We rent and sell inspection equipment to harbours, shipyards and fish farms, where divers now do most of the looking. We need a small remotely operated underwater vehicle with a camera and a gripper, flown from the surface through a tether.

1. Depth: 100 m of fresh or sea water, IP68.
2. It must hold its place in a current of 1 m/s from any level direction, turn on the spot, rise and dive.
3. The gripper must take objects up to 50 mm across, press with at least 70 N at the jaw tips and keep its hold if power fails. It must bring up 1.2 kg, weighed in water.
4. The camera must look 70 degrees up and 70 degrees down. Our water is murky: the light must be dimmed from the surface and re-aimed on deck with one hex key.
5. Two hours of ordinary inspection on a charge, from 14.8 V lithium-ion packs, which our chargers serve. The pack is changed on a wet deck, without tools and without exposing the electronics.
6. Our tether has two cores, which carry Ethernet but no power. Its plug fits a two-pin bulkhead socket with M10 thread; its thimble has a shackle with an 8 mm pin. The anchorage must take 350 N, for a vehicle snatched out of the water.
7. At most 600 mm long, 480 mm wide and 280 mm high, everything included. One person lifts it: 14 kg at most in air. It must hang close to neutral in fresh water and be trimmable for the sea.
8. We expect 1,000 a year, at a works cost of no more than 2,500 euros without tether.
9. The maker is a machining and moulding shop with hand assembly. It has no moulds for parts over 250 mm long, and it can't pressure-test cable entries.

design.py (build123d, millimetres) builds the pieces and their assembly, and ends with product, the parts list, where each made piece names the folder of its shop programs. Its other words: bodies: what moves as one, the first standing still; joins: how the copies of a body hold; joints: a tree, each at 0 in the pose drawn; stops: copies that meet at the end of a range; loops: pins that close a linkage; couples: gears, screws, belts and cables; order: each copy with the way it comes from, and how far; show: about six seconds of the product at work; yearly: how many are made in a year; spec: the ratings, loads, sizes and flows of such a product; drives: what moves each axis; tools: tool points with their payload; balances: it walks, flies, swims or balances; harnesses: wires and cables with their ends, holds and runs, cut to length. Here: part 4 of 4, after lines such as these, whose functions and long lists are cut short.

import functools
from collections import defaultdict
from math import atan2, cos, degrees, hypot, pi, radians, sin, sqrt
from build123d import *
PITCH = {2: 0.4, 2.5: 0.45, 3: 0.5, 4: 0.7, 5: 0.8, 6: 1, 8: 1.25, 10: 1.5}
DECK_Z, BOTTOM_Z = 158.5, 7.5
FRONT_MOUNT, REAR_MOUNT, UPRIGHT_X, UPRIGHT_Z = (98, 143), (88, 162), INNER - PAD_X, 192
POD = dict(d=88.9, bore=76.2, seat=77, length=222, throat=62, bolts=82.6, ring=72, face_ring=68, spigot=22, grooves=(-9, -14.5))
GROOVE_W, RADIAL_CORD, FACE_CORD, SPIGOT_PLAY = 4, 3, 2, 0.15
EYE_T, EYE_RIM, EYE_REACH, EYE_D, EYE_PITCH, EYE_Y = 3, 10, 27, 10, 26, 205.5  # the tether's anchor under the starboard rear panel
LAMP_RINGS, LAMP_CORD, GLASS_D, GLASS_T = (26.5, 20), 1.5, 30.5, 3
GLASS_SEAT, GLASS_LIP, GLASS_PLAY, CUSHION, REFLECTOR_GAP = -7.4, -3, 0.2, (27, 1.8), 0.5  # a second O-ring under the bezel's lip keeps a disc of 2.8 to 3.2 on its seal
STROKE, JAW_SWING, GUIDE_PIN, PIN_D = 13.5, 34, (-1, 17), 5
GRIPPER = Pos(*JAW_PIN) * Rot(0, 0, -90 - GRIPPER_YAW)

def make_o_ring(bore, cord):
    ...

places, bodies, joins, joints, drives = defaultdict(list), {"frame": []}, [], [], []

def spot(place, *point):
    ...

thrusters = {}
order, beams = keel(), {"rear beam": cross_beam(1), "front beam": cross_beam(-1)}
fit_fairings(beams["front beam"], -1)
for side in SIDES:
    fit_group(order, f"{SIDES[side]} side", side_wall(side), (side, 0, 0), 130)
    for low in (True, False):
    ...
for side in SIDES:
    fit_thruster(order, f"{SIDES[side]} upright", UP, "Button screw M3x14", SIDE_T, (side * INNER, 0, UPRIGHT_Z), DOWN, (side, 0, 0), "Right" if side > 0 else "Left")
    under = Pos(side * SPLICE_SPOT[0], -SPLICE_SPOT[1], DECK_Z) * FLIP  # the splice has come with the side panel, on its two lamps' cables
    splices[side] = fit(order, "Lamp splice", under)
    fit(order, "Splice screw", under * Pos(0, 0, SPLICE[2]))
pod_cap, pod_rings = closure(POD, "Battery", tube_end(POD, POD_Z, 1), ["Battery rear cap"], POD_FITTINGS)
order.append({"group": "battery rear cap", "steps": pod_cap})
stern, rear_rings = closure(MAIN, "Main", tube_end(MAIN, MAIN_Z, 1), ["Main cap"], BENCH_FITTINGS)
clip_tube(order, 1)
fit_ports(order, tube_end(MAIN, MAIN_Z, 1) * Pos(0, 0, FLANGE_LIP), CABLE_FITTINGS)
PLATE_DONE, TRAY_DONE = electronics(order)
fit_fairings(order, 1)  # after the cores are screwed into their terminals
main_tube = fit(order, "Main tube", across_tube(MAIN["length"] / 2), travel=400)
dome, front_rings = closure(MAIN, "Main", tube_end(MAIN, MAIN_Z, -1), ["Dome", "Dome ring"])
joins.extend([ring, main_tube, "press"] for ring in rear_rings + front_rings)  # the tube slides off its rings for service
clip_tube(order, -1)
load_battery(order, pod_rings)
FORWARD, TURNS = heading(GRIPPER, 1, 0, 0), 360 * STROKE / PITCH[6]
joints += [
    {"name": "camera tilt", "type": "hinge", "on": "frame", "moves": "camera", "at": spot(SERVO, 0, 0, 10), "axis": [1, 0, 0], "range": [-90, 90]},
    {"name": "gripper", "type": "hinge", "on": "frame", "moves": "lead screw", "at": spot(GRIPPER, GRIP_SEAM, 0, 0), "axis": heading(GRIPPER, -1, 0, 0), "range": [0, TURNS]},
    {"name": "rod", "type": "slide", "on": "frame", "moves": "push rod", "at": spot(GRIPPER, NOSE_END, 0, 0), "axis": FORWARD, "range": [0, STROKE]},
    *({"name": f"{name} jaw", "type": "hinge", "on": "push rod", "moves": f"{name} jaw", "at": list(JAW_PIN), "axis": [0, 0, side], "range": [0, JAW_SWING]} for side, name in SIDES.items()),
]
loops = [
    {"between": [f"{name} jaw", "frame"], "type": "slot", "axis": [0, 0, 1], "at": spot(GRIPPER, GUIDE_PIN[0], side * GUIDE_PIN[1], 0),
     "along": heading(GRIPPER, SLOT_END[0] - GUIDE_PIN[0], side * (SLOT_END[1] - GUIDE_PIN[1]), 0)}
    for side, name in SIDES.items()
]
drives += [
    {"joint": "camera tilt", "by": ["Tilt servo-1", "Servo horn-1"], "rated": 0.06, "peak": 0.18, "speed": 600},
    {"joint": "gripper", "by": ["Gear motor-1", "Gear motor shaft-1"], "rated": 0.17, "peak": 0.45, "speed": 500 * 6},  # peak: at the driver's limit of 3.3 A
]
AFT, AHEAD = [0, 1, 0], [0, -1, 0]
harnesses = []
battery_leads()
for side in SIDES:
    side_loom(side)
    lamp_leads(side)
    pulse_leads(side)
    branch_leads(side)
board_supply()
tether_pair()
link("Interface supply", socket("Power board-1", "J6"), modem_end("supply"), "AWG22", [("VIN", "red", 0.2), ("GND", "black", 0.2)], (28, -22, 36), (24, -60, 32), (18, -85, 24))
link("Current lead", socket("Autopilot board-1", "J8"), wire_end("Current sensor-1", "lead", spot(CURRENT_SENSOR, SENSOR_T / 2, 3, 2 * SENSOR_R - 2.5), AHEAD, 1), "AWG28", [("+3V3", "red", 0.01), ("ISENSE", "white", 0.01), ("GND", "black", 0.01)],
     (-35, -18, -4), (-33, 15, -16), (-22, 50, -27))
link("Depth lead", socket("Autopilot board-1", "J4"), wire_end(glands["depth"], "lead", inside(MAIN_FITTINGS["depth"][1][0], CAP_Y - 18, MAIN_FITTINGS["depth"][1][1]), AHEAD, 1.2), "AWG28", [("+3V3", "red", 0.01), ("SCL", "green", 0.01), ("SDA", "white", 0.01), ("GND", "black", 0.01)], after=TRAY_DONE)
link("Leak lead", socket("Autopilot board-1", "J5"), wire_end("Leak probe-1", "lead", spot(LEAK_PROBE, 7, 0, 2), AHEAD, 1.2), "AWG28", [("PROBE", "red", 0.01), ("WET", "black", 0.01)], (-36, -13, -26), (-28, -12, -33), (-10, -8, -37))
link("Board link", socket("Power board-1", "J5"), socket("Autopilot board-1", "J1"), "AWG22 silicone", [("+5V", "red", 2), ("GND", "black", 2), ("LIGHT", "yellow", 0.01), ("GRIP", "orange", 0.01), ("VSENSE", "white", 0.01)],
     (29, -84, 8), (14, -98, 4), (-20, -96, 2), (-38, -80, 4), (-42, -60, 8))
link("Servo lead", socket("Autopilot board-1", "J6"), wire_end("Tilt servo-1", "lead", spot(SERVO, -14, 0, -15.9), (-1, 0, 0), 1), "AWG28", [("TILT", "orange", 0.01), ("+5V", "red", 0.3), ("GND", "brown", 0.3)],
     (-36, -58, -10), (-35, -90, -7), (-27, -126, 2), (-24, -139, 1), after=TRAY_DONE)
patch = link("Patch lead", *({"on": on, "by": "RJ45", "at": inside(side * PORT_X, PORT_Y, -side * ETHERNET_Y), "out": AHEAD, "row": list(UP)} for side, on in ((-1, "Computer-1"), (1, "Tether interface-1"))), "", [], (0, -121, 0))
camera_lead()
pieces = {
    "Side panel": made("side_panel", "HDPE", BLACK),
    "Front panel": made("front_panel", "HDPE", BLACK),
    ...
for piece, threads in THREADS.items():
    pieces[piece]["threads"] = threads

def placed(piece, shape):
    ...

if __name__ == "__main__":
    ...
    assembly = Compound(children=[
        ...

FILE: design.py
        *placed("Battery radial O-ring", make_o_ring(POD["ring"], RADIAL_CORD)),  # Battery radial O-ring
        *placed("Battery face O-ring", make_o_ring(POD["face_ring"], FACE_CORD)),  # Battery face O-ring
        *placed("Glass O-ring", make_o_ring(LAMP_RINGS[0], LAMP_CORD)),  # Glass O-ring
        *placed("Cushion O-ring", make_o_ring(*CUSHION)),  # Cushion O-ring
        *placed("Lamp cap O-ring", make_o_ring(LAMP_RINGS[1], LAMP_CORD)),  # Lamp cap O-ring
        *placed("Gripper O-ring", make_o_ring(23.5, 1.8)),  # Gripper O-ring
    ])


def spin(level, upright):
    """The propellers' angles after so many turns ahead and downward; the front thrusters face aft, and run in reverse to go ahead."""
    turns = {"rear": level, "front": -level, "upright": upright}
    return {name: 360 * hand * turns[name.split()[1]] for name, (_, _, hand) in thrusters.items()}


product = {
    "name": "Six-thruster inspection ROV with gripper",
    "yearly": 1000,
    "pieces": pieces,
    "bodies": bodies,
    "joins": joins,
    "joints": joints,
    "loops": loops,
    "couples": [{"follows": "rod", "drive": "gripper", "ratio": PITCH[6] / 360, "between": ["Drive nut-1", "Lead screw-1"]}],
    "stops": [{"joint": "rod", "at": STROKE, "between": ["Rod buffer-1", "Gripper nose-1"]}],
    "drives": drives,
    "tools": [{"on": "Fork-1", "at": spot(GRIPPER, 40, 0, 0), "payload_kg": 1.2}],
    "balances": True,
    "harnesses": harnesses,
    "order": order,
    "show": [
        {"move": spin(0, 3), "seconds": 1, "steady": True},
        {"light": True, "move": {**spin(3, 4), "camera tilt": -45}, "seconds": 1},
        {"move": {**spin(6, 5), "camera tilt": 55, "gripper": TURNS}, "seconds": 1.7},
        {"move": {**spin(7, 6), "gripper": 0}, "seconds": 1.7},
        {"move": {**spin(4, 2), "camera tilt": 0}, "seconds": 1},
    ],
    "spec": {
        "grams": 12000,  # an estimate: 11 to 12 kg with ballast and battery, and 0.5 kg of gripper
        "size": [None, None, 254],
        "volts": 14.8,
        "ip": 68,  # 100 m of water
        "run_hours": 2,  # at a mean of 9 A
        "loads": [{"on": "Tether eye-1", "newtons": 350, "way": AFT, "at": [-UPRIGHT_X, EYE_Y + EYE_REACH + EYE_D / 2, DECK_Z - EYE_T / 2]}],  # the vehicle snatched out of the water at 3 g
        "work": [{"drive": "gripper", "by": "motor", "out": "rod", "travel": STROKE, "newtons": 700, "rated": 450}],
    },
}
